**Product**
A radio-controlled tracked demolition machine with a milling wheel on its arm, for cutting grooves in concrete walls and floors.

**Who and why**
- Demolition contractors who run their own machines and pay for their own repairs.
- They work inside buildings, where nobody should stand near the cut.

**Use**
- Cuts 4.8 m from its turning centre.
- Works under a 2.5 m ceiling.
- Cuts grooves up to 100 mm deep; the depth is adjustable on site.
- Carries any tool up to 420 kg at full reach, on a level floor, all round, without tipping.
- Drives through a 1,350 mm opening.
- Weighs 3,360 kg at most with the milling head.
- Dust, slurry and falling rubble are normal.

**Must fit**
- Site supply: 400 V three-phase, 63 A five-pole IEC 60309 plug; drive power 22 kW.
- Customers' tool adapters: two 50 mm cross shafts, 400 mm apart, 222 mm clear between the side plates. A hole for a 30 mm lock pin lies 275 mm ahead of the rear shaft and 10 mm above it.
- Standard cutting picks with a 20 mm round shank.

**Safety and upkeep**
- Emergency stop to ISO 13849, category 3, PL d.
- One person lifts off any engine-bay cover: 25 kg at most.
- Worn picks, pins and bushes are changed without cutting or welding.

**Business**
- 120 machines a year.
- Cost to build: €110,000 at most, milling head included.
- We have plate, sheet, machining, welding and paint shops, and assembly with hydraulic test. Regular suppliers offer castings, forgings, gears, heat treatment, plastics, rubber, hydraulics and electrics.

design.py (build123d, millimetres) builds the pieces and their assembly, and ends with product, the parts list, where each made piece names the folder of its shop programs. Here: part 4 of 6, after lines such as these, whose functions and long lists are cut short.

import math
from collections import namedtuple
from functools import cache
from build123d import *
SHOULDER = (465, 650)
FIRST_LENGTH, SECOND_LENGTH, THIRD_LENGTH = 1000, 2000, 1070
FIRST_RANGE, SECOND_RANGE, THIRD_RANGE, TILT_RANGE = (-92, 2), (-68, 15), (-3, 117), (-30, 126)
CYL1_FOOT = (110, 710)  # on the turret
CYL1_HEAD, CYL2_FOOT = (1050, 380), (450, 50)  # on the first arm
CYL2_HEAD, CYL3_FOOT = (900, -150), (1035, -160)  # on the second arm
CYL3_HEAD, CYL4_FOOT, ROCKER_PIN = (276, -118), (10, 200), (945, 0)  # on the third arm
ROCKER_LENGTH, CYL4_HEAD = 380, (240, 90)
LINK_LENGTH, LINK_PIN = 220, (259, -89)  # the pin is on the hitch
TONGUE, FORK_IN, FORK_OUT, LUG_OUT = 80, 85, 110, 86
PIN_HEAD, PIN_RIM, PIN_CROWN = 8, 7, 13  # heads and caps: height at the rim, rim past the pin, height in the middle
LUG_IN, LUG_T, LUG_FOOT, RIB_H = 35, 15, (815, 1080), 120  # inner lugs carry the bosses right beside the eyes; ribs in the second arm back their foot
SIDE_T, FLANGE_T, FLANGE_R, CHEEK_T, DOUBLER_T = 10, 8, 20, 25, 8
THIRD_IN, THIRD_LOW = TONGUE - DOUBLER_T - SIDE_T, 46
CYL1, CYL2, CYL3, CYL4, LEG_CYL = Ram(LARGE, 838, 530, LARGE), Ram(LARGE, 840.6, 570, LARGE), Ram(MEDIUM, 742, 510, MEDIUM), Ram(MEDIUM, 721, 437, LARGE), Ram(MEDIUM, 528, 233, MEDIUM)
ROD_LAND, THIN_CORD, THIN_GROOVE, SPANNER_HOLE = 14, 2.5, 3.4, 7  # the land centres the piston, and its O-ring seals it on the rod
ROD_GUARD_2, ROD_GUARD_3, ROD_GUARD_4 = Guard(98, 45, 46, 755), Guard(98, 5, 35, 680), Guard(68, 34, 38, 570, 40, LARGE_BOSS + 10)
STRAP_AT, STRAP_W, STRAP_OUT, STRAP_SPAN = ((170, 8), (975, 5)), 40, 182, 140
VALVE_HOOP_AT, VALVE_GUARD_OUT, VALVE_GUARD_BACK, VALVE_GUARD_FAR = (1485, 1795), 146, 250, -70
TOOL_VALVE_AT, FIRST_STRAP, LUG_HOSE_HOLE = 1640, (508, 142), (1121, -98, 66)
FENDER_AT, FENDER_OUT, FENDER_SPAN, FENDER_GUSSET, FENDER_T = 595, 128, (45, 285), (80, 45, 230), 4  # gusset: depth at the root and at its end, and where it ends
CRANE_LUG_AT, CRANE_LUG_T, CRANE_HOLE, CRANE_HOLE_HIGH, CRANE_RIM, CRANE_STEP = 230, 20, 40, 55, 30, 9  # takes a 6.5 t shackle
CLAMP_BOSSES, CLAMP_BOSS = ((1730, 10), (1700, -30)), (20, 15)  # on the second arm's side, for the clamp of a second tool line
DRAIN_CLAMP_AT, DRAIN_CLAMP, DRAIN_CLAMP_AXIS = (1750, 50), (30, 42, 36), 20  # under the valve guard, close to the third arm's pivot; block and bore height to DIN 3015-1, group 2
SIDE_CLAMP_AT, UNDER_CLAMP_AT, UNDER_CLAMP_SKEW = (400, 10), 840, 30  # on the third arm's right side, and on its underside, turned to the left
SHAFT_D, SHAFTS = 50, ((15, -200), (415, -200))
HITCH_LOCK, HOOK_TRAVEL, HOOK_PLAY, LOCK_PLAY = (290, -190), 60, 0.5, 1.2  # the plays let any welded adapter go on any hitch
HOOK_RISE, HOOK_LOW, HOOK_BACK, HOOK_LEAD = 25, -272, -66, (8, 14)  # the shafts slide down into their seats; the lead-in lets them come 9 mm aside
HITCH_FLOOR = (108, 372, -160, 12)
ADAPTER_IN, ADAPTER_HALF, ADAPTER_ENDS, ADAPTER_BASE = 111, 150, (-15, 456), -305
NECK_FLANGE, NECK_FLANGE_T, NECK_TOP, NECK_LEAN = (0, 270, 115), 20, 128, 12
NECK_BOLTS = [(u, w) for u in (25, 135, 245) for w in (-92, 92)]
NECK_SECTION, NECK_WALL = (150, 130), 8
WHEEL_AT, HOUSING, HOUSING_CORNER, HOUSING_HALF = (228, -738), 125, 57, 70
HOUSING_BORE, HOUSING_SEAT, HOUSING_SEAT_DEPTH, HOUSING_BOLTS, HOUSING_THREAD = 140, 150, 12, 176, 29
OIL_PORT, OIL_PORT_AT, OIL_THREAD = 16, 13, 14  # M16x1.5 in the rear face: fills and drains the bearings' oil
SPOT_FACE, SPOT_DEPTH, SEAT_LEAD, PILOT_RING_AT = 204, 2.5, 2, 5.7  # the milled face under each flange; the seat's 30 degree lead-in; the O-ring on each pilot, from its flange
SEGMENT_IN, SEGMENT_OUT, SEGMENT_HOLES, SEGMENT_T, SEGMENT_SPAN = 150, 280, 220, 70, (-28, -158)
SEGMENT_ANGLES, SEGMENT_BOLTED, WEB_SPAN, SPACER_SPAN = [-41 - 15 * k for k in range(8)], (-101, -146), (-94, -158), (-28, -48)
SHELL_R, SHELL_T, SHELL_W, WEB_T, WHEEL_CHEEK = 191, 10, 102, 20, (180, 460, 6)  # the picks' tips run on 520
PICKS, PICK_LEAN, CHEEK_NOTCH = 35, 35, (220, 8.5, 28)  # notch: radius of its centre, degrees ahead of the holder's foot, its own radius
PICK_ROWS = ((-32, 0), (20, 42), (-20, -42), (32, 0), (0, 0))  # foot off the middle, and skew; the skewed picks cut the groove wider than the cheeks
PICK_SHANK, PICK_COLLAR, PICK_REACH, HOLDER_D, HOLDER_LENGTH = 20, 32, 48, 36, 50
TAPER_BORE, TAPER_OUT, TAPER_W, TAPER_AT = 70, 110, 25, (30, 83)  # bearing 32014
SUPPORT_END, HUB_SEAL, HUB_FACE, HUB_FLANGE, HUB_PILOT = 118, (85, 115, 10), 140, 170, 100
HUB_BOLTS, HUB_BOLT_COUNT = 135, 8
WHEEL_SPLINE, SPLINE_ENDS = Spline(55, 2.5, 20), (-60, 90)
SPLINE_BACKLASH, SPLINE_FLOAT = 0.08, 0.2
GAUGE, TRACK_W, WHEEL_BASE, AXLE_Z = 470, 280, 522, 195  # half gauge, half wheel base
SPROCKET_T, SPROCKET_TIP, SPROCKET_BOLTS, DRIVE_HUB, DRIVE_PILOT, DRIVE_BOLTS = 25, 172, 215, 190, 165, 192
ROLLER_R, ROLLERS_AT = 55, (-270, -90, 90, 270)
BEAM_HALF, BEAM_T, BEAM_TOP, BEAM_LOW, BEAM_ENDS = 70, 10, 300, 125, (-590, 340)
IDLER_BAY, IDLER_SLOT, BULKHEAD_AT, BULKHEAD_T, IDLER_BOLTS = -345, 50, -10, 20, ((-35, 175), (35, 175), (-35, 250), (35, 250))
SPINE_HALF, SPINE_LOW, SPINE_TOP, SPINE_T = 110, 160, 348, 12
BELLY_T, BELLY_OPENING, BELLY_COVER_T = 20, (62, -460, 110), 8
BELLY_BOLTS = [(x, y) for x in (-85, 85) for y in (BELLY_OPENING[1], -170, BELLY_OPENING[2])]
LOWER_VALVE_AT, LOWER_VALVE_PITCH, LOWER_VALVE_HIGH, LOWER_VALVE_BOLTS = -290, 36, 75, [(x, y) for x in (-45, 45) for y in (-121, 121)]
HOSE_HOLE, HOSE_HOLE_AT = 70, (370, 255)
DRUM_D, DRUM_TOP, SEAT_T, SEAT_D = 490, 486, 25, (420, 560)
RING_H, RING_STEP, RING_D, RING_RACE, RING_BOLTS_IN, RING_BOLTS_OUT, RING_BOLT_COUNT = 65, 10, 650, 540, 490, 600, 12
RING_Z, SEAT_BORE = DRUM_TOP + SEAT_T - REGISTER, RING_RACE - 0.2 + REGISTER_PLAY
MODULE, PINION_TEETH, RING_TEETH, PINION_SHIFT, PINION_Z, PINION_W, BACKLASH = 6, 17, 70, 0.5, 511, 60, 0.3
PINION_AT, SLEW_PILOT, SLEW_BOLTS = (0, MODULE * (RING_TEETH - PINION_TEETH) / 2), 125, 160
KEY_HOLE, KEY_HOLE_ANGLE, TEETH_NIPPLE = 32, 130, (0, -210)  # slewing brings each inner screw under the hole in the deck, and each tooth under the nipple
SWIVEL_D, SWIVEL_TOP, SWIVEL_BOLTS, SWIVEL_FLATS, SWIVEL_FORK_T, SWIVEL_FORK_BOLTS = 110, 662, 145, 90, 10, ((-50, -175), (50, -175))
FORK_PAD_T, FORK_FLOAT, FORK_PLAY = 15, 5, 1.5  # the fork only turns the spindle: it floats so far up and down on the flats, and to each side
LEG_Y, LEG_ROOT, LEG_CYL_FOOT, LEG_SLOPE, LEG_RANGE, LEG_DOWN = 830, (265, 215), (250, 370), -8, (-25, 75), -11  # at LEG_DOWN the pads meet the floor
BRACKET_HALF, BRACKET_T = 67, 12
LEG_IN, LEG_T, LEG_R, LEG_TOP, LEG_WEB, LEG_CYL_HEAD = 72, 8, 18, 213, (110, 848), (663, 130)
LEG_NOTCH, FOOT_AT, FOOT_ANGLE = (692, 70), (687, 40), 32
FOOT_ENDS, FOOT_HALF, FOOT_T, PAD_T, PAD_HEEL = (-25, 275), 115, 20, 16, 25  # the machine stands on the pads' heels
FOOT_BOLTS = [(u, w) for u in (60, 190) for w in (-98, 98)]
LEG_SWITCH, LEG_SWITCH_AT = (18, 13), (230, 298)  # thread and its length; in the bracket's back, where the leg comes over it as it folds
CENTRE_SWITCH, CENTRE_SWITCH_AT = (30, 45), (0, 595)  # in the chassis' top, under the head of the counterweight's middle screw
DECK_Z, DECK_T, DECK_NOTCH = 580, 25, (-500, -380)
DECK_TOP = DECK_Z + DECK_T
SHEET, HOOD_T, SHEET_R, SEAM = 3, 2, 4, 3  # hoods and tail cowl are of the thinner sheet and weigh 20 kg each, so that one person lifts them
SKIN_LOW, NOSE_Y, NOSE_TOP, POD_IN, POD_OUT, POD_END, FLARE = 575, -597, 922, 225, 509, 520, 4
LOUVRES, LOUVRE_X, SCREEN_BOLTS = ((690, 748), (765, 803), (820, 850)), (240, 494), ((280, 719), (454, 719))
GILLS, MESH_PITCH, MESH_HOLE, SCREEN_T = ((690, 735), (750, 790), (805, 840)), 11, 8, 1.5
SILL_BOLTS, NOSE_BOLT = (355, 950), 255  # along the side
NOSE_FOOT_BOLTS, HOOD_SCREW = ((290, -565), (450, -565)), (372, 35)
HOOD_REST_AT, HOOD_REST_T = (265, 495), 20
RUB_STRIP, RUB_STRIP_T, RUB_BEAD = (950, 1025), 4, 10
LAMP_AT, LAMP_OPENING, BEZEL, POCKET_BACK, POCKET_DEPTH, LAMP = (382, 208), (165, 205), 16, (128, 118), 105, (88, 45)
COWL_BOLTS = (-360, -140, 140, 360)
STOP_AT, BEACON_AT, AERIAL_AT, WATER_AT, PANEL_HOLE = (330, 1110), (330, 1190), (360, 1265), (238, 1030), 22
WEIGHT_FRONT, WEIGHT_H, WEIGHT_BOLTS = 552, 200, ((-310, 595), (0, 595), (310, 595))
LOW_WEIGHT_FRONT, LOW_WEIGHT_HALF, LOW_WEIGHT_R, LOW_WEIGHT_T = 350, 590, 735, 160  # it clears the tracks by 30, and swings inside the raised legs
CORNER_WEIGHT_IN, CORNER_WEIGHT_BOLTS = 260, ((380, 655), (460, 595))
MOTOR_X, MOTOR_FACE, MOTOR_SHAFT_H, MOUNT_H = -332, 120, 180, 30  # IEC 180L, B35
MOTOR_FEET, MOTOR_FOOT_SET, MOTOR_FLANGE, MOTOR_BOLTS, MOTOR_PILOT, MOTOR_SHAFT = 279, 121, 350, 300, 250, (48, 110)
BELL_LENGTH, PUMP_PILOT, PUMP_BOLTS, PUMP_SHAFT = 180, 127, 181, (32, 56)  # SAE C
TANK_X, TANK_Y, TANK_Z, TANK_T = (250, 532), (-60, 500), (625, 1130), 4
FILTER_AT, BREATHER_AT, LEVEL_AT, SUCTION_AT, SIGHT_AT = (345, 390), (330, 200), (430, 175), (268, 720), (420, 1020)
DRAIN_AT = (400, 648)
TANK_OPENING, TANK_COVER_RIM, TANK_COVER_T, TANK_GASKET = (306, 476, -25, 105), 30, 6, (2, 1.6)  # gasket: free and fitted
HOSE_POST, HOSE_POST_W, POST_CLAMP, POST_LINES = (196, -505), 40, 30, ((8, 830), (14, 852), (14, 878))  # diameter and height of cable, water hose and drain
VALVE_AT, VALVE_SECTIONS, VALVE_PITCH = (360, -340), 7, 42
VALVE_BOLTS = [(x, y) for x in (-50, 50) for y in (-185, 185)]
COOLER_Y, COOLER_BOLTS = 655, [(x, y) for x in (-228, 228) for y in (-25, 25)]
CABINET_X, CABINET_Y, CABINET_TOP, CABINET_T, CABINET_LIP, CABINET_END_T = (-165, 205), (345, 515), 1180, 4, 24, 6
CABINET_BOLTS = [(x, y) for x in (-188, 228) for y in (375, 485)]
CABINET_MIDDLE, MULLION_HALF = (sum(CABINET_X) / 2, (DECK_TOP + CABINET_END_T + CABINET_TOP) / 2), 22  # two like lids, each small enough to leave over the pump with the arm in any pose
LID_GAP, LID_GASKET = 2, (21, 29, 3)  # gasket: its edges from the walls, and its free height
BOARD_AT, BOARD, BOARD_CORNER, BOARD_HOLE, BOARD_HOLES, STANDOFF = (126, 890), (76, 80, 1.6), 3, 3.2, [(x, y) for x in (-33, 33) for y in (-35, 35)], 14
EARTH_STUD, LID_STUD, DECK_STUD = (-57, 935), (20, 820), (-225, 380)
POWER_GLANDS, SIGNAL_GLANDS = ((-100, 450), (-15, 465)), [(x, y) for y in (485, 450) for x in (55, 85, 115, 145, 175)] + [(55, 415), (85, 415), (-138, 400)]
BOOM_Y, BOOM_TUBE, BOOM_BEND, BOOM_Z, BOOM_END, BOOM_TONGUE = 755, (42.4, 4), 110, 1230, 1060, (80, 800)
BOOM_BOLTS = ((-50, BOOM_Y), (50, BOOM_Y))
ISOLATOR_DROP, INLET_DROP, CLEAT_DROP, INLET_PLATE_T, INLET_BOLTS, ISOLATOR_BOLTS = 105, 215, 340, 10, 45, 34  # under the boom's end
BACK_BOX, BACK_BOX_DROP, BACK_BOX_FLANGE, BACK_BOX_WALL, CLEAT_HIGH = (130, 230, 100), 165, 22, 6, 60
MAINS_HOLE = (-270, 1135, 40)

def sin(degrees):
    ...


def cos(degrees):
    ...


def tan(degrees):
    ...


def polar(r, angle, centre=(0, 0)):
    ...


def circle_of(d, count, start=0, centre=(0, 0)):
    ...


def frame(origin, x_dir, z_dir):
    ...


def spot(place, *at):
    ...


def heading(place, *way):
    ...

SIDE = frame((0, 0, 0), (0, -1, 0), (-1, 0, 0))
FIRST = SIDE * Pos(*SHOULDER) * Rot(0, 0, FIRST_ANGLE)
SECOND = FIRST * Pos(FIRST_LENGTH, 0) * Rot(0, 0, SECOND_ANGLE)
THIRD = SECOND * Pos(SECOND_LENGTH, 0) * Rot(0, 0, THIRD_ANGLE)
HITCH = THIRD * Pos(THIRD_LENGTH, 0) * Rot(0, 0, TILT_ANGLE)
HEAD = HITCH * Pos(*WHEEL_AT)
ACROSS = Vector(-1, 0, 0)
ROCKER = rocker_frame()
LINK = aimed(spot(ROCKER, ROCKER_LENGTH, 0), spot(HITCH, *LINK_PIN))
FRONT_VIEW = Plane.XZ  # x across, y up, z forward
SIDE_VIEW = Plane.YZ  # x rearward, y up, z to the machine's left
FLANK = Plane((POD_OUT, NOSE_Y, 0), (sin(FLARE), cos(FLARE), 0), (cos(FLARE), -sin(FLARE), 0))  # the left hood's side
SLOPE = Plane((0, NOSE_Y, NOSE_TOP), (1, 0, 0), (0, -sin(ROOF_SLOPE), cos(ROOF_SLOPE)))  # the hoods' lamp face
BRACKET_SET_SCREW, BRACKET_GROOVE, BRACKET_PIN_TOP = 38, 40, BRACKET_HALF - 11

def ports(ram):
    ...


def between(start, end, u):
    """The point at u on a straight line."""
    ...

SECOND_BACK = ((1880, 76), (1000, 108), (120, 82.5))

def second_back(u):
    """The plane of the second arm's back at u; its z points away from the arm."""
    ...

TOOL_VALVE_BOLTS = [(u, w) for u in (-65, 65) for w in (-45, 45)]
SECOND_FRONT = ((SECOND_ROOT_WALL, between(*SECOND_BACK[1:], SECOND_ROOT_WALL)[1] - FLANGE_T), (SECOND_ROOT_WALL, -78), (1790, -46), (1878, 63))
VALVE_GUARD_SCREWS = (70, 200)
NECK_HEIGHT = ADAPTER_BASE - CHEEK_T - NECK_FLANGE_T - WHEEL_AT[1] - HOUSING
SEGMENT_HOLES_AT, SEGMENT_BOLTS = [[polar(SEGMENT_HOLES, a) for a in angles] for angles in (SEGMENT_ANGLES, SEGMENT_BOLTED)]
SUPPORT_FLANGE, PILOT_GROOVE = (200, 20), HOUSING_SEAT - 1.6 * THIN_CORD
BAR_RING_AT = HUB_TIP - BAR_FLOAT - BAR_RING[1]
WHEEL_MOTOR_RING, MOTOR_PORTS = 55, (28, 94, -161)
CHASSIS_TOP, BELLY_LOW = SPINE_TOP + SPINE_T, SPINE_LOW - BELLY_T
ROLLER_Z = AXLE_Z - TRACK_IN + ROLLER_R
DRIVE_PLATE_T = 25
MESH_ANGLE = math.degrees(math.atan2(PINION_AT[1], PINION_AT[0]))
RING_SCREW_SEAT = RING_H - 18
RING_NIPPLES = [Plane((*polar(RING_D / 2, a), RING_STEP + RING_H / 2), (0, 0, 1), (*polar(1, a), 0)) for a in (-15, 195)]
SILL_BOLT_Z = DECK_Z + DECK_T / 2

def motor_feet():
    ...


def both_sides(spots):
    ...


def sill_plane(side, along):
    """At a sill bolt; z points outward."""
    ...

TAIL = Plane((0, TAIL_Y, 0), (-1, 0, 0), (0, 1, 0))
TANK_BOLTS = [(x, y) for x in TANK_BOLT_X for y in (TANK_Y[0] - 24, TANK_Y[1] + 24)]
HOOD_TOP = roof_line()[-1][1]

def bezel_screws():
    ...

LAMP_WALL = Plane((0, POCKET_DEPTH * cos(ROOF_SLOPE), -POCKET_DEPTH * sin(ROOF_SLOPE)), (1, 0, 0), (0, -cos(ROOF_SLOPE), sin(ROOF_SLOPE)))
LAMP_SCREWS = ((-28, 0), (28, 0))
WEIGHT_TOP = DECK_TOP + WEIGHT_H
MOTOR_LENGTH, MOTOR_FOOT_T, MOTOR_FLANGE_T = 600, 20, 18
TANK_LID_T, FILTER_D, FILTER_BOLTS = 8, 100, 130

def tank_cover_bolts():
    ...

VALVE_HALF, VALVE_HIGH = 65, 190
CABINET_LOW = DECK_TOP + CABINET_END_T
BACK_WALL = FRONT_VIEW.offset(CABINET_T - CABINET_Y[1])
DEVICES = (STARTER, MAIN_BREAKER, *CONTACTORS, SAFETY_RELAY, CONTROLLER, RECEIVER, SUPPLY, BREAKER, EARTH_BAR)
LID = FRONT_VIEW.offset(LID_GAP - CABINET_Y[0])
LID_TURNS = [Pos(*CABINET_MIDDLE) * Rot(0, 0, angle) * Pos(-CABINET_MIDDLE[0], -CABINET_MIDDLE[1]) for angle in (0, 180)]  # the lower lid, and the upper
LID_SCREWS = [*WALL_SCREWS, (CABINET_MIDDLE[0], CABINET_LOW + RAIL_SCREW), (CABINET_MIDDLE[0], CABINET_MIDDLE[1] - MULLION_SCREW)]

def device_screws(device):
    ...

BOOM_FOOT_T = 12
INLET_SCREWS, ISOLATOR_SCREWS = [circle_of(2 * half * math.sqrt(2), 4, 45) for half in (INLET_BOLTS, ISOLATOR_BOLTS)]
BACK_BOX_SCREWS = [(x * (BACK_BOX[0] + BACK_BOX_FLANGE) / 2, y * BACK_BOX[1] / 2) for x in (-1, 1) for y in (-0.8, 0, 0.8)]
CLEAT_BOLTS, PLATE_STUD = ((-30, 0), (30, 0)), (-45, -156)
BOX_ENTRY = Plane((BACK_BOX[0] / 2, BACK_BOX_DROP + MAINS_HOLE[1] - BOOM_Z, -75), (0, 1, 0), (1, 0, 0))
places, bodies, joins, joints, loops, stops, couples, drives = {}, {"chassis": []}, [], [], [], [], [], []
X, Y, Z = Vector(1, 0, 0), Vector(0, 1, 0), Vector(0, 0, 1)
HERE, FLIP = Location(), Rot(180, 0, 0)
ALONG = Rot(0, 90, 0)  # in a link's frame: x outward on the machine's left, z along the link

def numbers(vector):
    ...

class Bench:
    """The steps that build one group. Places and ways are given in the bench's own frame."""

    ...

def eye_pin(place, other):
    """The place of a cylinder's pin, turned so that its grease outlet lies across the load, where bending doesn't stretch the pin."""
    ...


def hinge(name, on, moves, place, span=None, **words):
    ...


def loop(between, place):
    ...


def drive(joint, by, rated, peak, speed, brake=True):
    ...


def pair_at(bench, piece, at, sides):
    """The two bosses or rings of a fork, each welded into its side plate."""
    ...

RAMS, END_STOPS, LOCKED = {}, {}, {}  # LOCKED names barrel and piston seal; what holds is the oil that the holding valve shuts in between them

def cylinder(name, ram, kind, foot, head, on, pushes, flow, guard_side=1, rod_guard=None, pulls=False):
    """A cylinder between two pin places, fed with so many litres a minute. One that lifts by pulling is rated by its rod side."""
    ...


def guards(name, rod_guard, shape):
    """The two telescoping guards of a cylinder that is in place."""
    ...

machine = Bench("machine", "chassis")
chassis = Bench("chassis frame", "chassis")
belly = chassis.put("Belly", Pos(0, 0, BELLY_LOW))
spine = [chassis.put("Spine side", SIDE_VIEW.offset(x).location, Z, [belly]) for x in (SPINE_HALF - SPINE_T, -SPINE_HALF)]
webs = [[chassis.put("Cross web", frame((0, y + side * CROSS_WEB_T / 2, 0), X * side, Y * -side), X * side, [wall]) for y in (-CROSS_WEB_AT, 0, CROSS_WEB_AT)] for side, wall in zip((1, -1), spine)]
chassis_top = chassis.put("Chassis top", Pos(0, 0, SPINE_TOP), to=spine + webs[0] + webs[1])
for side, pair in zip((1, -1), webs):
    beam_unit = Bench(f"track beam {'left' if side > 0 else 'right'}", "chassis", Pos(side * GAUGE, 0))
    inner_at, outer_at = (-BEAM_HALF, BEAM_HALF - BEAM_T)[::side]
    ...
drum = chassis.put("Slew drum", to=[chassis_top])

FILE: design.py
chassis.put("Ring seat", Pos(0, 0, DRUM_TOP), to=[drum])

LEGS = []
for end, way in (("front", -1), ("rear", 1)):
    bracket = Bench(f"{end} bracket", "chassis", frame((0, way * LEG_Y, 0), X * -way, Y * way))
    back = bracket.put("Bracket back", Pos(0, 0, -BRACKET_HALF))
    inside = [bracket.put(piece, to=[back]) for piece in ("Bracket floor", "Bracket top")]
    front = bracket.put("Bracket face", Pos(0, 0, BRACKET_HALF - BRACKET_T), to=inside)
    for side in (1, -1):
        tube = bracket.put("Root tube", Pos(side * LEG_ROOT[0], LEG_ROOT[1]), to=[back, front])
        for turn, plate in ((HERE, front), (Rot(0, 180, 0), back)):
            bracket.put("Bracket boss", Pos(side * LEG_CYL_FOOT[0], LEG_CYL_FOOT[1]) * turn, to=[plate])
        LEGS.append((f"{end} {'left' if side * way < 0 else 'right'} leg", bracket.place * Rot(0, 90 - 90 * side, 0), side, tube))
    chassis.take(bracket, Y * way)
    joins.extend([back, other, "weld"] for other in (*spine, belly, chassis_top))
machine.take(chassis, Z)
LEG_SWITCHES = [view * Pos(*LEG_SWITCH_AT, side * (BRACKET_T - BRACKET_HALF)) * (HERE if side > 0 else FLIP) for _, view, side, _ in LEGS]
for at in LEG_SWITCHES:
    machine.put("Leg switch", at, [heading(at, *Z) * 40, heading(at, *X) * 300])
CENTRE_PLACE = Pos(*CENTRE_SWITCH_AT, SPINE_TOP) * FLIP
machine.put("Centre switch", CENTRE_PLACE, [Z * -70, Y * -560, Z * -300])
for side in (1, -1):
    machine.put("Spine grommet", frame((side * (SPINE_HALF - SPINE_T), *HOSE_HOLE_AT), Y, X * side), travel=60)

# Running gear
for name, side in (("left", 1), ("right", -1)):
    axle = lambda y, z=AXLE_Z: frame((side * GAUGE, y, z), Y, X * side)
    wheels = lambda y, z=AXLE_Z: frame((side * GAUGE, y, z), Y, X)
    machine.unit("Idler yoke", "Idler", wheels(-WHEEL_BASE), f"{name} idler", -Y)
    idler = bodies[f"{name} idler"][0]
    machine.screws("Bolt M12x40", frame((side * GAUGE, BULKHEAD_AT + BULKHEAD_T, 0), -X, Y), IDLER_BOLTS)
    for k, y in enumerate(ROLLERS_AT, 1):
        machine.unit("Roller axle", "Roller", wheels(y, ROLLER_Z), f"{name} roller {k}", -Z)
        for turn in (HERE, FLIP):
            machine.put("Bolt M16x30", wheels(y, ROLLER_Z) * turn * Pos(0, 0, BEAM_HALF))
        hinge(f"{name} roller {k}", "chassis", f"{name} roller {k}", wheels(y, ROLLER_Z))
    by = machine.unit("Travel motor", "Travel hub", axle(WHEEL_BASE), f"{name} sprocket")
    machine.screws("Bolt M12x40", axle(WHEEL_BASE) * FLIP * Pos(0, 0, BEAM_HALF + DRIVE_PLATE_T), circle_of(DRIVE_BOLTS, 8, 22.5), way=[X * -side * 190, Z * 600])
    sprocket = machine.put("Sprocket", axle(WHEEL_BASE), body=f"{name} sprocket")
    machine.screws("Bolt M12x40", axle(WHEEL_BASE) * Pos(0, 0, SPROCKET_T / 2), circle_of(SPROCKET_BOLTS, 8), f"{name} sprocket")
    track = machine.put("Track", wheels(0), in_place="wound")
    hinge(f"{name} track", "chassis", f"{name} sprocket", wheels(WHEEL_BASE))
    hinge(f"{name} idler", "chassis", f"{name} idler", wheels(-WHEEL_BASE))
    couples.append({"follows": f"{name} idler", "drive": f"{name} track", "between": [idler, sprocket], "belt": track})
    drive(f"{name} track", by, 3000, 4200, 248)

# Outriggers
for name, view, side, tube in LEGS:
    root, foot_pin = view * Pos(*LEG_ROOT) * Rot(0, 0, LEG_SLOPE), view * Pos(*LEG_CYL_FOOT)
    head_pin, outward = root * Pos(*LEG_CYL_HEAD), HERE if side > 0 else FLIP
    for turn in (HERE, FLIP):
        machine.put("Link bush", root * turn * Pos(0, 0, BRACKET_HALF), to=[tube], how="press", travel=120)
    unit = cylinder(name, LEG_CYL, "Leg", foot_pin, head_pin, "chassis", name, 20, -1)
    machine.take(unit, head_pin.position - foot_pin.position)
    machine.put("Bracket pin", eye_pin(foot_pin, head_pin) * outward * FLIP, heading(foot_pin * outward, *Z))
    machine.put("Grease nipple", foot_pin * outward * FLIP * Pos(0, 0, BRACKET_PIN_TOP))
    for z in (-BRACKET_SET_SCREW, BRACKET_SET_SCREW):
        machine.put("Set screw M10x16", foot_pin * frame((0, BRACKET_GROOVE / 2 + 16, z), X, Y))

    leg = Bench(name + " frame", name, root)
    halves = [leg.put("Right leg half")]
    floor = leg.put("Leg floor", way=-Z, to=halves)
    halves.append(leg.put("Left leg half", way=-Z, to=[halves[0], floor]))
    pair_at(leg, "Leg ring", (0, 0), [[h] for h in halves])
    pair_at(leg, "Short small boss", LEG_CYL_HEAD, [[h] for h in halves])
    leg.put("Leg cover", Pos(0, 0, LEG_IN + LEG_T if side > 0 else -LEG_IN - 2 * LEG_T), Z * side, [halves[side < 0]])
    sole = Pos(*FOOT_AT) * Rot(0, 0, FOOT_ANGLE) * Rot(-90, 0, 0)
    leg.put("Foot", sole * Pos(0, 0, -FOOT_T), heading(sole, *-Z), halves)
    leg.put("Foot pad", sole * Pos(0, 0, -FOOT_T - PAD_T), heading(sole, *-Z))
    leg.screws("Bolt M10x30", sole, FOOT_BOLTS)
    machine.take(leg, head_pin.position - foot_pin.position)
    machine.pin("Short link pin", root, name, outward)
    machine.pin("Short link pin", eye_pin(head_pin, foot_pin), name, outward)
    hinge(name, "chassis", name, root, LEG_RANGE, holds_by=LOCKED[name])

# Lower valve bank, swivel and slewing ring
swivel = Bench("swivel unit", "chassis", Pos(0, 0, CHASSIS_TOP))
swivel.unit("Swivel body", "Swivel spindle", HERE, "turret")
swivel.put("Swivel O-ring", Pos(0, 0, 0.3 * THIN_CORD), in_place="opened")
machine.take(swivel, Z)
machine.screws("Bolt M10x25", Pos(0, 0, CHASSIS_TOP + 15), circle_of(SWIVEL_BOLTS, 4, 45))
LOWER_VALVE = Pos(0, LOWER_VALVE_AT, SPINE_TOP) * Rot(0, 180, 0)
machine.put("Lower valve", LOWER_VALVE)
machine.screws("Bolt M10x70", LOWER_VALVE * Pos(0, 0, LOWER_VALVE_HIGH - 15), LOWER_VALVE_BOLTS)
machine.put("Belly cover", Pos(0, 0, BELLY_LOW - BELLY_COVER_T), -Z)
machine.screws("Bolt M10x20", Pos(0, 0, BELLY_LOW - BELLY_COVER_T) * Rot(0, 180, 0), BELLY_BOLTS)
inner_ring, _ = machine.unit("Inner ring", "Outer ring", Pos(0, 0, RING_Z), "turret")
for face in RING_NIPPLES:
    machine.put("Grease nipple", Pos(0, 0, RING_Z) * face.location, body="turret")
machine.screws("Cap screw M16x65", Pos(0, 0, RING_Z + RING_SCREW_SEAT), circle_of(RING_BOLTS_IN, RING_BOLT_COUNT, 15))

# Turret frame, with counterweight and slew drive
ON_DECK = Pos(0, 0, DECK_TOP)
turret = Bench("turret frame", "turret")
deck = turret.put("Deck")
turret.put("Fork pad", ON_DECK, to=[deck])
for turn, z, hand in ((HERE, FORK_IN, "right"), (FLIP, -FORK_OUT, "left")):
    lug = Bench(f"{hand} cheek", "turret", SIDE)
    cheek = lug.put("Turret cheek", Pos(0, 0, z))
    for piece, at in (("Turret ring", SHOULDER), ("Turret boss", CYL1_FOOT)):
        lug.put(piece, Pos(*at) * turn, to=[cheek])
    turret.take(lug, Z)
    joins.append([cheek, deck, "weld"])
POST = FRONT_VIEW.offset(-HOSE_POST[1]).location * Pos(HOSE_POST[0], 0)
turret.put("Line clamp", POST, Y, [turret.put("Hose post", POST, Z, [deck])])

turret.put("Deck plug", ON_DECK * Pos(*polar(RING_BOLTS_IN / 2, KEY_HOLE_ANGLE)), to=[deck], how="press")
turret.put("Counterweight", ON_DECK)
turret.put("Low weight", Pos(0, 0, DECK_Z - LOW_WEIGHT_T), -Z)
turret.screws("Cap screw M20x220", Pos(0, 0, DECK_Z - LOW_WEIGHT_T) * Rot(0, 180, 0), WEIGHT_BOLTS)
for place in (Pos(0, 0, WEIGHT_TOP), Pos(0, 0, WEIGHT_TOP + WEIGHT_H) * Rot(0, 180, 0)):
    turret.put("Corner weight", place, Z)
turret.screws("Cap screw M20x230", Pos(0, 0, WEIGHT_TOP + WEIGHT_H), both_sides(CORNER_WEIGHT_BOLTS))
slew_place = Pos(*PINION_AT) * Rot(0, 0, MESH_ANGLE)
slew_by = turret.unit("Slew motor", "Slew shaft", ON_DECK * slew_place, "slew pinion")
turret.screws("Bolt M12x40", ON_DECK * slew_place * Pos(0, 0, 15), circle_of(SLEW_BOLTS, 4, 45))
pinion = turret.put("Pinion", slew_place * Pos(0, 0, PINION_Z), -Z, body="slew pinion")
turret.put("Link cap", slew_place * Pos(0, 0, PINION_Z) * FLIP, body="slew pinion")
turret.put("Bolt M16x35", slew_place * Pos(0, 0, PINION_Z - PIN_CROWN) * FLIP, body="slew pinion")
machine.take(turret, Z)
machine.body = "turret"
machine.put("Swivel collar", ON_DECK, to=[deck], how="press")
machine.put("Swivel fork", ON_DECK * Pos(0, 0, FORK_PAD_T), [Y * -205, Z * 400])
machine.screws("Bolt M10x20", ON_DECK * Pos(0, 0, FORK_PAD_T + SWIVEL_FORK_T), SWIVEL_FORK_BOLTS)
machine.put("Grease nipple", ON_DECK * Pos(*TEETH_NIPPLE))
for side in (1, -1):  # from below, where a spanner reaches each of them over the tracks
    spots = circle_of(RING_BOLTS_OUT, RING_BOLT_COUNT, -60)[:RING_BOLT_COUNT // 2]
    machine.screws("Bolt M16x90", Pos(0, 0, RING_Z + RING_STEP) * Rot(0, 0, 90 - 90 * side) * FLIP, spots, way=[Z * -95, X * side * 800])
hinge("slew", "chassis", "turret", Pos(0, 0, RING_Z + RING_H / 2))
hinge("slew pinion", "turret", "slew pinion", ON_DECK * slew_place)
couples.append({"follows": "slew pinion", "drive": "slew", "ratio": -RING_TEETH / PINION_TEETH, "between": [pinion, inner_ring]})
drive("slew", slew_by, 5500, 7500, 26)

# First cylinder and first arm
foot, head = SIDE * Pos(*CYL1_FOOT), FIRST * Pos(*CYL1_HEAD)
machine.take(cylinder("first", CYL1, "First", foot, head, "turret", "first arm", 50, pulls=True), head.position - foot.position)
machine.pin("Main pin", eye_pin(foot, head), "turret")
first = Bench("first arm frame", "first arm", FIRST)
sides = [first.put("First arm side", Pos(0, 0, TONGUE - SIDE_T))]
tubes = [first.put("Main tube", Pos(u, 0), -Z, sides) for u in (0, FIRST_LENGTH)]
strips = [first.put(piece, way=-Z, to=sides + tubes) for piece in ("First arm front", "First arm back")]
lugs = [first.put("First arm lug", Pos(0, 0, z), -Z, strips[:1]) for z in (LUG_IN, -LUG_IN - LUG_T)]
sides.append(first.put("First arm side", Pos(0, 0, -TONGUE), -Z, tubes + strips))
pair_at(first, "Short large boss", CYL2_FOOT, zip(sides, lugs))
pair_at(first, "Short large boss", CYL1_HEAD, zip(sides))
first.put("Deep hose strap", ALONG * Pos(0, FIRST_STRAP[1] + 8, FIRST_STRAP[0]), -Z, sides[1:])
for u, tube in zip((0, FIRST_LENGTH), tubes):
    first.bushes("Main bush", (u, 0), tube)
machine.take(first, heading(FIRST, 1, -1, 0))
machine.pin("Main pin", FIRST, "turret")
machine.pin("Short main pin", eye_pin(head, foot), "first arm")

# Second arm
second = Bench("second arm frame", "second arm", SECOND)
sides = [second.put("Second arm side", Pos(0, 0, FORK_IN))]
front = second.put("Second arm front", way=-Z, to=sides)
lugs = [second.put("Second arm lug", Pos(0, 0, z), -Y, [front]) for z in (LUG_IN, -LUG_IN - LUG_T)]
sides.append(second.put("Second arm side", Pos(0, 0, -FORK_IN - SIDE_T), -Z, [front]))
along_front = Vector(SECOND_FRONT[2]) - Vector(SECOND_FRONT[1])
for u in (LUG_FOOT[0] + SIDE_T, LUG_FOOT[1] - SIDE_T):
    second.put("Second arm rib", frame((*between(*SECOND_FRONT[1:3], u), 0), -Z, along_front) * Pos(0, FLANGE_T), Y, [front, *sides])
back = second.put("Second arm back", way=Y, to=[*sides, front])
for u in (0, SECOND_LENGTH):
    pair_at(second, "Fork ring", (u, 0), zip(sides))
for piece, at in (("Long large boss", CYL2_HEAD), ("Long small boss", CYL3_FOOT)):
    pair_at(second, piece, at, zip(sides, lugs))
for u, v in STRAP_AT:
    second.put("Hose strap", ALONG * Pos(0, v, u), -Z, sides[1:])
DRAIN_HOLD = Pos(*DRAIN_CLAMP_AT, -FORK_IN - SIDE_T) * FLIP * Rot(0, 0, 90)  # its x points to the arm's front
second.put("Drain clamp", DRAIN_HOLD, to=sides[1:])  # its jaws go on with the hose, after welding and painting
for u in VALVE_HOOP_AT:
    second.put("Valve hoop", ALONG * Pos(0, 0, u), -Z, sides[1:])
for at in CLAMP_BOSSES:
    second.put("Clamp boss", Pos(*at, -FORK_IN - SIDE_T) * FLIP, to=sides[1:])
second.put("Hose fender", frame((FENDER_AT, 0, 0), -Z, -Y), -Z, sides[1:])
second.put("Crane lug", frame((*between(*SECOND_BACK[1:], CRANE_LUG_AT), 0), Z, Vector(SECOND_BACK[2]) - Vector(SECOND_BACK[1])), Y, [back, *sides])
second.put("Lug grommet", Pos(*LUG_HOSE_HOLE[:2], -FORK_IN) * FLIP)
TOOL_VALVE = second_back(TOOL_VALVE_AT).location
second.put("Tool valve", TOOL_VALVE)
second.screws("Bolt M8x25", TOOL_VALVE * Pos(0, 0, 15), TOOL_VALVE_BOLTS)
second.put("Valve guard", ALONG, -Z)
second.screws("Button screw M8x12", ALONG * Plane.YZ.offset(VALVE_GUARD_OUT + SHEET).location, [(v, u) for v in VALVE_GUARD_SCREWS for u in VALVE_HOOP_AT])
machine.take(second, heading(SECOND, *X))
machine.pin("Main pin", SECOND, "second arm")

# Third arm
third = Bench("third arm frame", "third arm", THIRD)
sides = [third.put("Third arm side", Pos(0, 0, THIRD_IN))]
TUBES = (("Main tube", "Main bush", (0, 0)), ("Link tube", "Link bush", ROCKER_PIN), ("Link tube", "Link bush", (THIRD_LENGTH, 0)))
tubes = [third.put(piece, Pos(*at), -Z, sides) for piece, _, at in TUBES]
strips = [third.put(piece, way=-Z, to=[*sides, tubes[1]]) for piece in ("Third arm top", "Third arm bottom")]
sides.append(third.put("Third arm side", Pos(0, 0, -THIRD_IN - SIDE_T), -Z, tubes + strips))
doublers = [third.put("Third arm doubler", Pos(0, 0, z), way, [side, tubes[0]]) for z, way, side in zip((TONGUE - DOUBLER_T, -TONGUE), (Z, -Z), sides)]
for at in (CYL3_HEAD, CYL4_FOOT):
    pair_at(third, "Short small boss", at, [[d] for d in doublers])
CLAMP = Pos(215, 25, -TONGUE) * FLIP * Rot(0, 0, 50)
third.put("Hose clamp", CLAMP, to=doublers[1:])
SIDE_HOLD, UNDER_HOLD = Pos(*SIDE_CLAMP_AT, THIRD_IN + SIDE_T), frame((UNDER_CLAMP_AT, -THIRD_LOW, 0), X, -Y) * Rot(0, 0, -UNDER_CLAMP_SKEW)
for at, plate in ((SIDE_HOLD, sides[0]), (UNDER_HOLD, strips[1])):
    third.put("Head line clamp", at, to=[plate])  # its jaws go on with the hoses, after welding and painting
for (_, bush, at), tube in zip(TUBES, tubes):
    third.bushes(bush, at, tube)
machine.take(third, heading(THIRD, 0, 1, 0))
machine.pin("Main pin", THIRD, "second arm")

# Hitch and push link
hitch = Bench("hitch frame", "hitch", HITCH)
cheeks = [hitch.put("Hitch cheek", Pos(0, 0, FORK_IN))]
floor = hitch.put("Hitch floor", frame((0, HITCH_FLOOR[2], 0), X, Y), -Z, cheeks)
hitch.put("Hitch cheek", Pos(0, 0, -FORK_OUT), -Z, [floor])
machine.take(hitch, heading(HITCH, 1, -1, 0))
machine.pin("Long link pin", HITCH, "hitch")
link = Bench("push link frame", "push link", LINK)
link_body = link.put("Link body")
tubes = [link.put("Link tube", Pos(u, 0), to=[link_body]) for u in (0, LINK_LENGTH)]
for u, tube in zip((0, LINK_LENGTH), tubes):
    link.bushes("Link bush", (u, 0), tube)
machine.take(link, heading(LINK, *-X))
machine.pin("Long link pin", HITCH * Pos(*LINK_PIN), "hitch")

# The guarded arm cylinders
for name, ram, kind, foot, head, on, pushes, guard_side, rod_guard, foot_pin, head_pin, flow in (
        ("second", CYL2, "Second", FIRST * Pos(*CYL2_FOOT), SECOND * Pos(*CYL2_HEAD), "first arm", "second arm", 1, "Second rod guard", "Short main pin", "Main pin", 95),
        ("third", CYL3, "Third", SECOND * Pos(*CYL3_FOOT), THIRD * Pos(*CYL3_HEAD), "second arm", "third arm", 1, "Third rod guard", "Long link pin", "Short link pin", 45),
        ("tilt", CYL4, "Tilt", THIRD * Pos(*CYL4_FOOT), ROCKER * Pos(*CYL4_HEAD), "third arm", "rocker", -1, "Tilt rod guard", "Short link pin", "Tilt pin", 35)):
    unit = cylinder(name, ram, kind, foot, head, on, pushes, flow, guard_side, rod_guard, pulls=name == "tilt")
    pivot, swing, way = {"second": (foot, -12, 1), "third": (head, 12, -1), "tilt": (foot, 12, 1)}[name]
    machine.take(unit, (head.position - foot.position).rotate(Axis((0, 0, 0), ACROSS), swing) * way, 350, turn={"at": numbers(pivot.position), "axis": numbers(ACROSS), "angle": swing})
    machine.pin(foot_pin, eye_pin(foot, head), on)
    for turn, z, hand in ((HERE, FORK_IN, "right"), (FLIP, -FORK_OUT, "left")) if pushes == "rocker" else ():
        rocker = Bench(f"{hand} rocker", "rocker", ROCKER)
        rocker.put("Long large boss", Pos(*CYL4_HEAD) * turn, to=[rocker.put("Rocker", Pos(0, 0, z))])
        machine.take(rocker, heading(ROCKER * turn, *Z))
    machine.pin(head_pin, eye_pin(head, foot), pushes)
    guards(name, rod_guard, {"second": ROD_GUARD_2, "third": ROD_GUARD_3, "tilt": ROD_GUARD_4}[name])
for u in (0, ROCKER_LENGTH):
    machine.pin("Long link pin", ROCKER * Pos(u, 0), "rocker", grips=["Rocker-2"])
hinge("first arm", "turret", "first arm", FIRST, FIRST_RANGE, holds_by=LOCKED["first"])
hinge("second arm", "first arm", "second arm", SECOND, SECOND_RANGE, holds_by=LOCKED["second"], after={"first arm": 0})
hinge("third arm", "second arm", "third arm", THIRD, THIRD_RANGE, holds_by=LOCKED["third"])
hinge("tool tilt", "third arm", "hitch", HITCH, TILT_RANGE, holds_by=LOCKED["tilt"])
stops.append({"joint": "second arm", "at": SECOND_RANGE[1], "between": END_STOPS["second"][1]})
hinge("rocker", "third arm", "rocker", ROCKER)
hinge("push link", "rocker", "push link", LINK)
loop(["push link", "hitch"], HITCH * Pos(*LINK_PIN))


def earth_stud(bench, face, wall=0):
    """A lug on bare metal; in a thin wall its screw has a nut."""
    for piece, z in (("Serrated washer", 0), ("Earth lug", 1), ("Earth stud", 2)):
        bench.put(piece, face * Pos(0, 0, z), travel=100)
    if wall:
        bench.put("Nut M6", face * Pos(0, 0, -wall) * FLIP)


# Electrical cabinet
cabinet = Bench("cabinet", "turret")
shell = cabinet.put("Cabinet shell")
cabinet.put("Cabinet floor", ON_DECK, -Z, [shell])
cabinet.put("Cabinet roof", Pos(0, 0, CABINET_TOP), to=[shell])
for z, turn in ((CABINET_LOW, 0), (CABINET_TOP, 180)):
    cabinet.put("Cabinet rail", FRONT_VIEW.offset(-CABINET_Y[0] - CABINET_T).location * Pos(CABINET_MIDDLE[0], z) * Rot(0, 0, turn), to=[shell])
cabinet.put("Cabinet mullion", FRONT_VIEW.offset(-CABINET_Y[0] - CABINET_T).location * Pos(*CABINET_MIDDLE), to=[shell])
for piece, spots in (("Power gland", POWER_GLANDS), ("Signal gland", SIGNAL_GLANDS)):
    cabinet.screws(piece, Pos(0, 0, CABINET_TOP + CABINET_END_T), spots)
behind_mullion = lambda device: abs(device.z - CABINET_MIDDLE[1]) < device.h / 2 + 15 + MULLION_HALF
BOARD_PLACE, UPPER_OPENING = BACK_WALL.location * Pos(*BOARD_AT, STANDOFF - CABINET_T), (CABINET_MIDDLE[1] + CABINET_TOP) / 2
by_upper_opening = lambda z: [Y * -20, Z * (UPPER_OPENING - z), Y * -400]
for x, y in BOARD_HOLES:
    cabinet.put("Standoff", BOARD_PLACE * Pos(x, y, -STANDOFF), Y, [shell], "press")  # self-clinching
cabinet.put("Fuse board", BOARD_PLACE, by_upper_opening(BOARD_AT[1]))
cabinet.screws("Button screw M3x8", BOARD_PLACE * Pos(0, 0, BOARD[2]), BOARD_HOLES)
DEVICE_NAMES = ("Soft starter", "Main breaker", "Contactor", "Contactor", "Safety relay", "Controller", "Receiver", "Power supply", "Breaker", "Earth bar")
for piece, device in sorted(zip(DEVICE_NAMES, DEVICES), key=lambda pair: not behind_mullion(pair[1])):
    cabinet.put(piece, BACK_WALL.location * Pos(device.x, device.z), by_upper_opening(device.z) if behind_mullion(device) else None)
    cabinet.screws("Button screw M4x8", BACK_WALL.location * Pos(device.x, device.z, 4), device_screws(device))
earth_stud(cabinet, BACK_WALL.location * Pos(*EARTH_STUD), CABINET_T)
for name, turn in zip(("lower", "upper"), LID_TURNS):
    lid, face = Bench(f"{name} cabinet door", "turret"), LID.location * turn
    lid.put("Lid gasket", face, Y, [lid.put("Cabinet lid", face)], "glue")
    earth_stud(lid, face * Pos(*LID_STUD) * FLIP, SHEET)
    cabinet.screws("Lid spacer", face * Pos(0, 0, -LID_GAP), LID_SCREWS)
    cabinet.take(lid, -Y)
    cabinet.screws("Button screw M4x10", face * Pos(0, 0, SHEET), LID_SCREWS)
machine.take(cabinet, [Z * 20, X * 900])
machine.screws("Bolt M10x25", Pos(0, 0, CABINET_LOW), CABINET_BOLTS)
earth_stud(machine, ON_DECK * Pos(*DECK_STUD))

# Power unit: motor, coupling, bell housing and pump
POWER = frame((MOTOR_X, MOTOR_FACE, DECK_TOP + MOUNT_H + MOTOR_SHAFT_H), -X, Y)
power = Bench("power unit", "turret", POWER)
motor_by = power.unit("Motor", "Motor shaft", HERE, "pump drive")
power.put("Coupling", body="pump drive")
power.put("Bell housing")
power.screws("Bolt M16x60", Pos(0, 0, 18), circle_of(MOTOR_BOLTS, 4, 45))
for x, y in circle_of(MOTOR_BOLTS, 4, 45):
    power.put("Nut M16", Pos(x, y, -MOTOR_FLANGE_T) * FLIP, [Z * -26, Vector(x, y, 0) / 3])
power.unit("Pump", "Pump shaft", Pos(0, 0, BELL_LENGTH), "pump drive", inner=FLIP)
power.screws("Bolt M16x40", Pos(0, 0, BELL_LENGTH + 20), circle_of(PUMP_BOLTS, 2, 90))
machine.screws("Motor mount", ON_DECK, motor_feet())
machine.take(power, Z)
for side, feet in ((-1, motor_feet()[:2]), (1, motor_feet()[2:])):
    machine.screws("Bolt M12x35", ON_DECK * Pos(0, 0, MOUNT_H + MOTOR_FOOT_T), feet, way=[Z * 42, X * side * 48, Z * 600])
hinge("pump drive", "turret", "pump drive", POWER)
drive("pump drive", motor_by, 143, 400, 8820, False)

# Tank, valve bank and cooler
TANK_TOP = TANK_Z[1] + TANK_LID_T
tank = Bench("tank", "turret")
trough = tank.put("Tank trough")
inner_wall = tank.put("Tank inner wall", SIDE_VIEW.offset(TANK_X[0]).location, -X, [trough])
tank.put("Tank baffle", to=[trough, inner_wall])
outer_wall = tank.put("Tank outer wall", SIDE_VIEW.offset(TANK_X[1] - TANK_T).location, X, [trough])
tank.put("Tank lid", Pos(0, 0, TANK_Z[1]), to=[trough, inner_wall, outer_wall])
tank.put("Suction stub", frame((TANK_X[0], *SUCTION_AT), Y, -X), to=[inner_wall])
for x, y in TANK_BOLTS:
    tank.put("Tank foot", Pos(x, y, DECK_TOP) * Rot(0, 0, 0 if y < TANK_Y[0] else 180), -Z, [trough])
tank.put("Sight glass", frame((TANK_X[1], *SIGHT_AT), Y, X), to=[outer_wall])
tank.put("Drain plug", frame((TANK_X[1], *DRAIN_AT), Y, X), to=[outer_wall])
tank.put("Return filter", Pos(*FILTER_AT, TANK_TOP))
tank.screws("Bolt M8x20", Pos(*FILTER_AT, TANK_TOP + 12), circle_of(FILTER_BOLTS, 4, 45))
tank.put("Breather", Pos(*BREATHER_AT, TANK_TOP))
tank.put("Level switch", Pos(*LEVEL_AT, TANK_TOP))
tank.put("Cover gasket", Pos(0, 0, TANK_TOP))
tank.put("Tank cover", Pos(0, 0, TANK_TOP + TANK_GASKET[1]))
tank.screws("Bolt M8x16", Pos(0, 0, TANK_TOP + TANK_GASKET[1] + TANK_COVER_T), tank_cover_bolts())
machine.take(tank, Z)
machine.screws("Bolt M12x40", Pos(0, 0, TANK_Z[0]), TANK_BOLTS)
machine.put("Main valve", ON_DECK * Pos(*VALVE_AT))
machine.screws("Bolt M10x30", ON_DECK * Pos(*VALVE_AT, 14), VALVE_BOLTS)
machine.put("Cooler", Pos(0, COOLER_Y, WEIGHT_TOP))
machine.screws("Bolt M10x25", Pos(0, COOLER_Y, WEIGHT_TOP + 8), COOLER_BOLTS)

# Cowl, cable guide, noses and hoods
cowl = Bench("cowl", "turret")
cowl_cap = cowl.put("Cowl cap", to=[cowl.put("Cowl wall")])
for side in (1, -1):
    cowl.put("Hood rest", SIDE_VIEW.offset(side * HOOD_REST_AT[0]).location, -Y, [cowl_cap])
for piece, (x, z) in (("Stop button", STOP_AT), ("Beacon", BEACON_AT), ("Aerial", AERIAL_AT), ("Water coupling", WATER_AT)):
    cowl.put(piece, TAIL.location * Pos(-x, z, HOOD_T))
    cowl.put("Contact block" if piece == "Stop button" else "Panel nut", TAIL.location * Pos(-x, z) * FLIP)
cowl.put("Large grommet", TAIL.location * Pos(-MAINS_HOLE[0], MAINS_HOLE[1]))
machine.take(cowl, Z)
machine.screws("Bolt M10x20", TAIL.offset(HOOD_T).location, [(x, SILL_BOLT_Z) for x in COWL_BOLTS])
INLET_PLATE = frame((0, BOOM_END, BOOM_Z), -X, Y)
boom = Bench("cable guide", "turret")
boom.put("Boom", Pos(0, BOOM_Y, DECK_TOP + BOOM_FOOT_T), to=[boom.put("Boom foot", ON_DECK)])
boom.put("Inlet plate", INLET_PLATE, to=["Boom-1"])
for piece, drop, spots in (("Inlet", INLET_DROP, INLET_SCREWS), ("Isolator", ISOLATOR_DROP, ISOLATOR_SCREWS)):
    boom.put(piece, INLET_PLATE * Pos(0, -drop, INLET_PLATE_T))
    boom.screws("Button screw M6x12", INLET_PLATE * Pos(0, -drop, INLET_PLATE_T + 6), spots)
boom.put("Cable cleat", INLET_PLATE * Pos(0, -CLEAT_DROP, INLET_PLATE_T))
boom.screws("Bolt M10x70", INLET_PLATE * Pos(0, -CLEAT_DROP, INLET_PLATE_T + CLEAT_HIGH), CLEAT_BOLTS)
PLATE_EARTH, BOX = INLET_PLATE * Pos(*PLATE_STUD) * Rot(0, 180, 0), INLET_PLATE * Pos(0, -BACK_BOX_DROP)
earth_stud(boom, PLATE_EARTH)
boom.put("Back box", BOX, -Y, travel=120)
boom.screws("Button screw M6x12", BOX * Pos(0, 0, -BACK_BOX_WALL) * FLIP, BACK_BOX_SCREWS)
boom.put("Power gland", BOX * BOX_ENTRY.location)
machine.take(boom, Z)
machine.screws("Bolt M10x30", ON_DECK * Pos(0, 0, BOOM_FOOT_T), BOOM_BOLTS)

for hand, side in (("Left", 1), ("Right", -1)):
    inner_face = SIDE_VIEW.offset(POD_IN - SHEET if side > 0 else -POD_IN).location
    nose = Bench(f"{hand.lower()} nose", "turret")
    front = nose.put(f"{hand} nose front")
    nose.put(f"{hand} nose side", way=X * side, to=[front])
    nose.put("Nose return", inner_face, X * -side, [front])
    nose.put("Nose foot", Pos(side * (NOSE_FOOT_BOLTS[0][0] + NOSE_FOOT_BOLTS[1][0]) / 2, 0, DECK_TOP), Y, [front])
    nose.put("Hood lug", SIDE_VIEW.offset(side * HOOD_SCREW[0]).location, Y, [front])
    nose.put("Screen", FRONT_VIEW.offset(-NOSE_Y - SCREEN_T).location * Pos(side * sum(LOUVRE_X) / 2, 0), Y)
    bolts = [(side * x, z) for x, z in SCREEN_BOLTS]
    nose.screws("Button screw M6x12", FRONT_VIEW.offset(SHEET - NOSE_Y).location, bolts)
    nose.screws("Nut M6", frame((0, NOSE_Y + SCREEN_T, 0), -X, Y), [(-x, z) for x, z in bolts])
    machine.take(nose, -Y)
    machine.screws("Bolt M10x25", ON_DECK * Pos(0, 0, 6), [(side * x, y) for x, y in NOSE_FOOT_BOLTS])
    machine.put("Bolt M10x20", sill_plane(side, NOSE_BOLT).offset(SHEET).location)

    hood = Bench(f"{hand.lower()} hood", "turret")
    panel = hood.put(f"{hand} hood side")
    roof = hood.put(f"{hand} hood roof", to=[panel])
    hood.put("Hood rim", inner_face, X * -side, [roof])
    along, out = FLANK.x_dir, FLANK.z_dir
    flank = frame((side * POD_OUT, NOSE_Y, 0), (side * along.X, along.Y, 0), (out.X, side * out.Y, 0))
    hood.put("Rub strip", flank * Pos(0, 0, HOOD_T if side > 0 else -HOOD_T - RUB_STRIP_T), X * side, [panel])
    hood.put("Rub bead", flank * Pos(0, RUB_STRIP[1], HOOD_T if side > 0 else -HOOD_T - RUB_BEAD), X * side, [panel])
    bezel = SLOPE.location * Pos(side * LAMP_AT[0], LAMP_AT[1], HOOD_T)
    hood.put("Lamp pocket", bezel, -Y)
    hood.screws("Button screw M3x8", bezel * Pos(0, 0, 4), bezel_screws())
    hood.put("Lamp", bezel * LAMP_WALL.location)
    hood.screws("Button screw M5x12", bezel * LAMP_WALL.offset(-4).location * FLIP, LAMP_SCREWS)
    machine.take(hood, Z)
    machine.put("Button screw M8x12", SLOPE.location * Pos(side * HOOD_SCREW[0], HOOD_SCREW[1], HOOD_T))
    machine.put("Button screw M8x12", Pos(side * HOOD_REST_AT[0], HOOD_REST_AT[1], HOOD_TOP + HOOD_T))
    for along in SILL_BOLTS:
        machine.put("Bolt M10x20", sill_plane(side, along).offset(HOOD_T).location)

# Milling head on its adapter
BASE_LOW = ADAPTER_BASE - CHEEK_T
level = lambda v: frame((0, v, 0), X, Y)
tool = Bench("tool", "hitch", HITCH)
base = tool.put("Adapter base", level(BASE_LOW))
sides = [tool.put("Adapter side", Pos(0, 0, z), Y, [base]) for z in (ADAPTER_IN, -ADAPTER_IN - CHEEK_T)]
for at in SHAFTS:
    tool.put("Adapter shaft", Pos(*at), to=sides)
tool.put("Adapter nose", way=X, to=[base, *sides])

head = Bench("head", "hitch", HEAD)
housing = head.put("Housing")

NECK_FOOT = (NECK_TOP - WHEEL_AT[0] + NECK_HEIGHT * tan(NECK_LEAN), HOUSING)
NECK = Pos(*NECK_FOOT) * Rot(0, 0, NECK_LEAN)
neck = head.put("Neck", NECK * level(0), Y, [housing])
head.put("Neck flange", Pos(-WHEEL_AT[0], -WHEEL_AT[1]) * level(BASE_LOW - NECK_FLANGE_T), to=[neck])
head.put("Lifting eye", NECK * Pos(NECK_SECTION[0] / 2, 105, -25), X, [neck])
NOZZLE = NECK * frame((-NECK_SECTION[0] / 2, 85, 20), Y, -X)
head.put("Spray nozzle", NOZZLE, to=[neck])
head.put("Segment web", Pos(0, 0, -SEGMENT_T), -Y, [housing])
head.put("Inner segment", way=-Y)
head.put("Segment spacer", Pos(0, 0, -SEGMENT_T), -Z)
outer_segment = Bench("outer segment", "hitch", HEAD * Pos(0, 0, -2 * SEGMENT_T))
outer_segment.put("Segment rib", Rot(0, 0, SEGMENT_ANGLES[4] - 7.5) * Rot(-90, 0, 0), -Z, [outer_segment.put("Outer segment")])
head.take(outer_segment, -Z)
head.screws("Cap screw M20x180", Pos(0, 0, -2 * SEGMENT_T) * Rot(0, 180, 0), [(-x, y) for x, y in SEGMENT_HOLES_AT[:1] + SEGMENT_BOLTS])

support = Bench("bearing unit", "hitch", HEAD)
carrier_copy = support.put("Bearing support")
for z, way in zip(TAPER_AT, (-Z, Z)):
    support.put("Taper cup", Pos(0, 0, z), way, [carrier_copy], "press")
support.put("Taper cone", Pos(0, 0, TAPER_AT[1]), body="wheel")
support.put("Hub seal", Pos(0, 0, TAPER_AT[1] + TAPER_W), to=[carrier_copy], how="press")
support.put("Pilot O-ring", Pos(0, 0, HOUSING_HALF - PILOT_RING_AT), in_place="opened")
head.take(support, Z)
head.screws("Cap screw M12x40", Pos(0, 0, HOUSING_HALF + SUPPORT_FLANGE[1]), circle_of(HOUSING_BOLTS, 6, 30))
hub = head.put("Wheel hub", to=["Taper cone-1"], how="press", body="wheel")
head.put("Taper cone", Pos(0, 0, TAPER_AT[0]), -Z, [hub], "press", "wheel")
head.put("Hub nut", Pos(0, 0, TAPER_AT[0]) * FLIP, body="wheel")
splined_bar = Bench("splined bar unit", "wheel", HEAD)
splined_bar.put("Retaining ring", Pos(0, 0, BAR_RING_AT), -Z, [splined_bar.put("Splined shaft")], "snap")  # pliers spread it over the teeth
head.take(splined_bar, -Z)
motor = Bench("wheel motor unit", "hitch", HEAD)
wheel_by = motor.unit("Wheel motor", "Wheel rotor", HERE, "wheel")
motor.put("Pilot O-ring", Pos(0, 0, PILOT_RING_AT - HOUSING_HALF), in_place="opened")
head.take(motor, -Z)
head.screws("Cap screw M12x80", FLIP * Pos(0, 0, HOUSING_HALF + WHEEL_MOTOR_RING), circle_of(HOUSING_BOLTS, 6, 30))
head.put("Oil plug", frame((-HOUSING, 0, OIL_PORT_AT), Y, -X))
head.put("Hub plug", Pos(0, 0, SPLINE_ENDS[1] + SPLINE_FLOAT), to=[hub], how="press", body="wheel")

SHELL_AT = HUB_FACE + SHELL_W / 2
wheel = Bench("wheel", "wheel", HEAD)
wheel_shell = wheel.put("Wheel shell", Pos(0, 0, SHELL_AT))
wheel.put("Wheel web", Pos(0, 0, HUB_FACE), -Z, [wheel_shell])
seats, pick_angle = [], lambda k: 360 * (k + 0.5) / PICKS
for k in range(PICKS):
    row, skew = PICK_ROWS[k % len(PICK_ROWS)]
    seats.append(Rot(0, 0, pick_angle(k)) * Pos(SHELL_R, 0, SHELL_AT + row) * Rot(skew, 0, 0) * frame((0, 0, 0), (-cos(PICK_LEAN), sin(PICK_LEAN), 0), (sin(PICK_LEAN), cos(PICK_LEAN), 0)) * Pos(0, 0, HOLDER_LENGTH))
holders = [wheel.put("Pick holder", at, to=[wheel_shell]) for at in seats]
for k, turn in ((1, HERE), (2, FLIP)):
    wheel.put("Wheel cheek", Rot(0, 0, pick_angle(k) + CHEEK_NOTCH[1]) * Pos(0, 0, SHELL_AT) * turn * Pos(0, 0, SHELL_W / 2), to=[wheel_shell])
for at, holder in zip(seats, holders):
    wheel.put("Pick", at, to=[holder], how="press")  # only its spring sleeve grips
head.take(wheel, Z)
head.screws("Bolt M16x40", Pos(0, 0, HUB_FACE + WEB_T), circle_of(HUB_BOLTS, HUB_BOLT_COUNT), "wheel")
tool.take(head, -Y)
tool.screws("Bolt M16x40", frame((0, BASE_LOW - NECK_FLANGE_T, 0), X, -Y), NECK_BOLTS)
machine.take(tool, [heading(HITCH, *polar(HOOK_TRAVEL, HOOK_RISE), 0), heading(HITCH, 0, -400, 0)])
machine.pin("Lock pin", HITCH * Pos(*HITCH_LOCK), "hitch")
hinge("wheel", "hitch", "wheel", HEAD * Pos(0, 0, sum(TAPER_AT) / 2))
drive("wheel", wheel_by, 2100, 2900, 660, False)


# ---------------------------------------------------------------- hoses and cables
#
# Rails
#   400 V 3~, 44 A, 63 A inlet > isolator, both sealed in the back box > mains cable > main breaker > two contactors in series > soft starter > pump motor (22 kW; its cable carries earth and the thermistor pair too).
#   Earth: inlet > stud on its plate, and mains cable > earth bar > studs on cabinet, lid and deck. The site's supply has the residual-current breaker.
#   24 V, 20 A supply behind the main breaker and a 6 A breaker: controller 8 A, cooler fan 6.5 A, fuse board 3 A (lamps and stop circuit), receiver 0.5 A. The controller fuses its own outputs.
#   Oil, 180 bar, load sensing: tank > pump > main valve > cooler > return filter > tank. The pump gives 100 l/min to 110 bar, and 60 l/min at 180.
# Drives, their drivers and leads
#   tilt, third and second cylinder: main valve sections 1 to 3, first cylinder: section 5; two hoses each to the holding valve (the second's by two feed pipes), and a steel pipe on to the rod end
#   milling wheel: section 4, two hoses to the tool valve and two on to the motor; its case drain comes back by the tool valve
#   slew motor: section 6, two hoses; their pressure lifts its brake
#   tracks and legs: section 7 > swivel > lower valve, two hoses each; their pressure lifts the travel brakes
#   case drains of pump, slew motor and, by the swivel's third way, the travel motors: to the tank's filter head, past its element
#   solenoids and pressure sensor of the main valve: controller outputs, valve harness; tool valve: controller output, arm cable
#   lower valve's bus node: controller's CAN and 24 V, through the slip ring
#   four leg switches and the centre switch: inputs of that node. The slew is barred while a leg stands higher than 35 degrees above its drawn place, or its lead is broken;
#   a leg folds past that height only while the centre switch sees the turret straight. The controller ramps every spool shut.
#   load sensor, on the first cylinder's rod side: controller input, sensor cable. Over 110 bar, which is long reach with a load, the arm and the slew only creep, so that no stop can pitch the machine
#   soft starter, cooler fan and beacon: controller outputs; oil level, temperature and filter blockage: controller inputs; receiver: CAN, with its aerial lead
#   work lamps: relay K1 of the fuse board, set by the controller
#   stop, category 3: each of the safety relay's two channels runs through one break contact of the button and one stop contact of the receiver; a short between them trips it.
#   Its three contacts feed the coil of each contactor and the controller's valve outputs: the pump stops, the spools centre, and the holding valves shut.
#   It resets only by the receiver's start contact, through the mirror contacts of both contactors, so a welded contactor bars the next start.

cables = []
HOSE, DUSTY, WIRE, EARTH, WATER, PIPE = "black rubber", "#77787c rubber", "black plastic", "green plastic", "#e3d52a rubber", "zinc steel"


def cable(d, finish, body, *course, bend=5):
    """Straight runs between corners, bent at up to so many diameters. At the corner after a body's name it passes on to that body."""
    corners, owners = [], []
    for before, item in zip((None, *course), course):
        if not isinstance(item, str):
            corners.append(Vector(item))
            owners.append((body, before if isinstance(before, str) else body))
            body = owners[-1][1]
    runs = [b - a for a, b in zip(corners, corners[1:])]
    ways = [run.normalized() for run in runs]
    halves = [0, *[tan(a.get_angle(b) / 2) for a, b in zip(ways, ways[1:])], 0]
    through = [(owners[0][0], corners[0], ways[0])]
    for k in range(1, len(runs)):
        back = halves[k] * min(bend * d if owners[k][0] == owners[k][1] else math.inf, *[runs[j].length / (halves[j] + halves[j + 1] + 1e-9) for j in (k - 1, k)])
        through += [(owners[k][0], corners[k] - ways[k - 1] * back, ways[k - 1]), (owners[k][1], corners[k] + ways[k] * back, ways[k])]
    through.append((body, corners[-1], ways[-1]))
    kept = [p for p, after in zip(through, through[1:]) if (after[1] - p[1]).length > 1] + through[-1:]
    cables.append({"d": d, "finish": finish, "through": [[name, numbers(at), numbers(way)] for name, at, way in kept]})


def beside(link, *spots):
    """Points (u, v, x) of a link's side view, so far to the machine's left."""
    return [spot(link, u, v, -x) for u, v, x in spots]


def on_valve(name, across, along, out=0):
    """A point by a cylinder's holding valve: across from its middle, along from its port, and outward."""
    base, ram, _ = RAMS[name]
    return spot(base, across, -(ram.size.tube + ram.size.valve[2]) / 2 - out, ports(ram)[0] + along)


VALVE_IN, VALVE_TOP, INLET_Y, PUMP_Z = VALVE_AT[0] - VALVE_HALF, DECK_TOP + VALVE_HIGH - 15, VALVE_AT[1] + 160, POWER.position.Z
SPINDLE_Z, BIGHT_Y, INNER_LANE, SIDE_LANE = SWIVEL_TOP - 13, -110, 124, (CABINET_X[1] + TANK_X[0]) / 2 + 1
ROOF_TOP, BACK = CABINET_TOP + CABINET_END_T, CABINET_Y[1] - CABINET_T


def valve_section(k):
    return VALVE_AT[1] + (k - 4) * VALVE_PITCH


def top_of(device):
    return device.z + device.h / 2


def foot_of(device):
    return device.z - device.h / 2


def tool_port(across, high):
    return spot(SECOND * TOOL_VALVE, -50, across, high)


def from_valve(k, z, lane):
    """From a section of the main valve, and back along the deck: this bight is the slack for the first arm's swing."""
    return [(VALVE_IN, valve_section(k), z), (lane, valve_section(k), z), "first arm", (lane, BIGHT_Y, z + 10)]


def up_the_arm(v, x):
    """Along the first arm, over the elbow and through both straps of the second."""
    return [*beside(FIRST, (FIRST_STRAP[0] - 70, FIRST_STRAP[1] + v, x), (FIRST_STRAP[0] + 200, FIRST_STRAP[1] + v, x)),
            "second arm", *beside(SECOND, (-10, 20 + v, x), (STRAP_AT[0][0] + 40, v, x), (STRAP_AT[1][0] + 30, v - 5, x))]
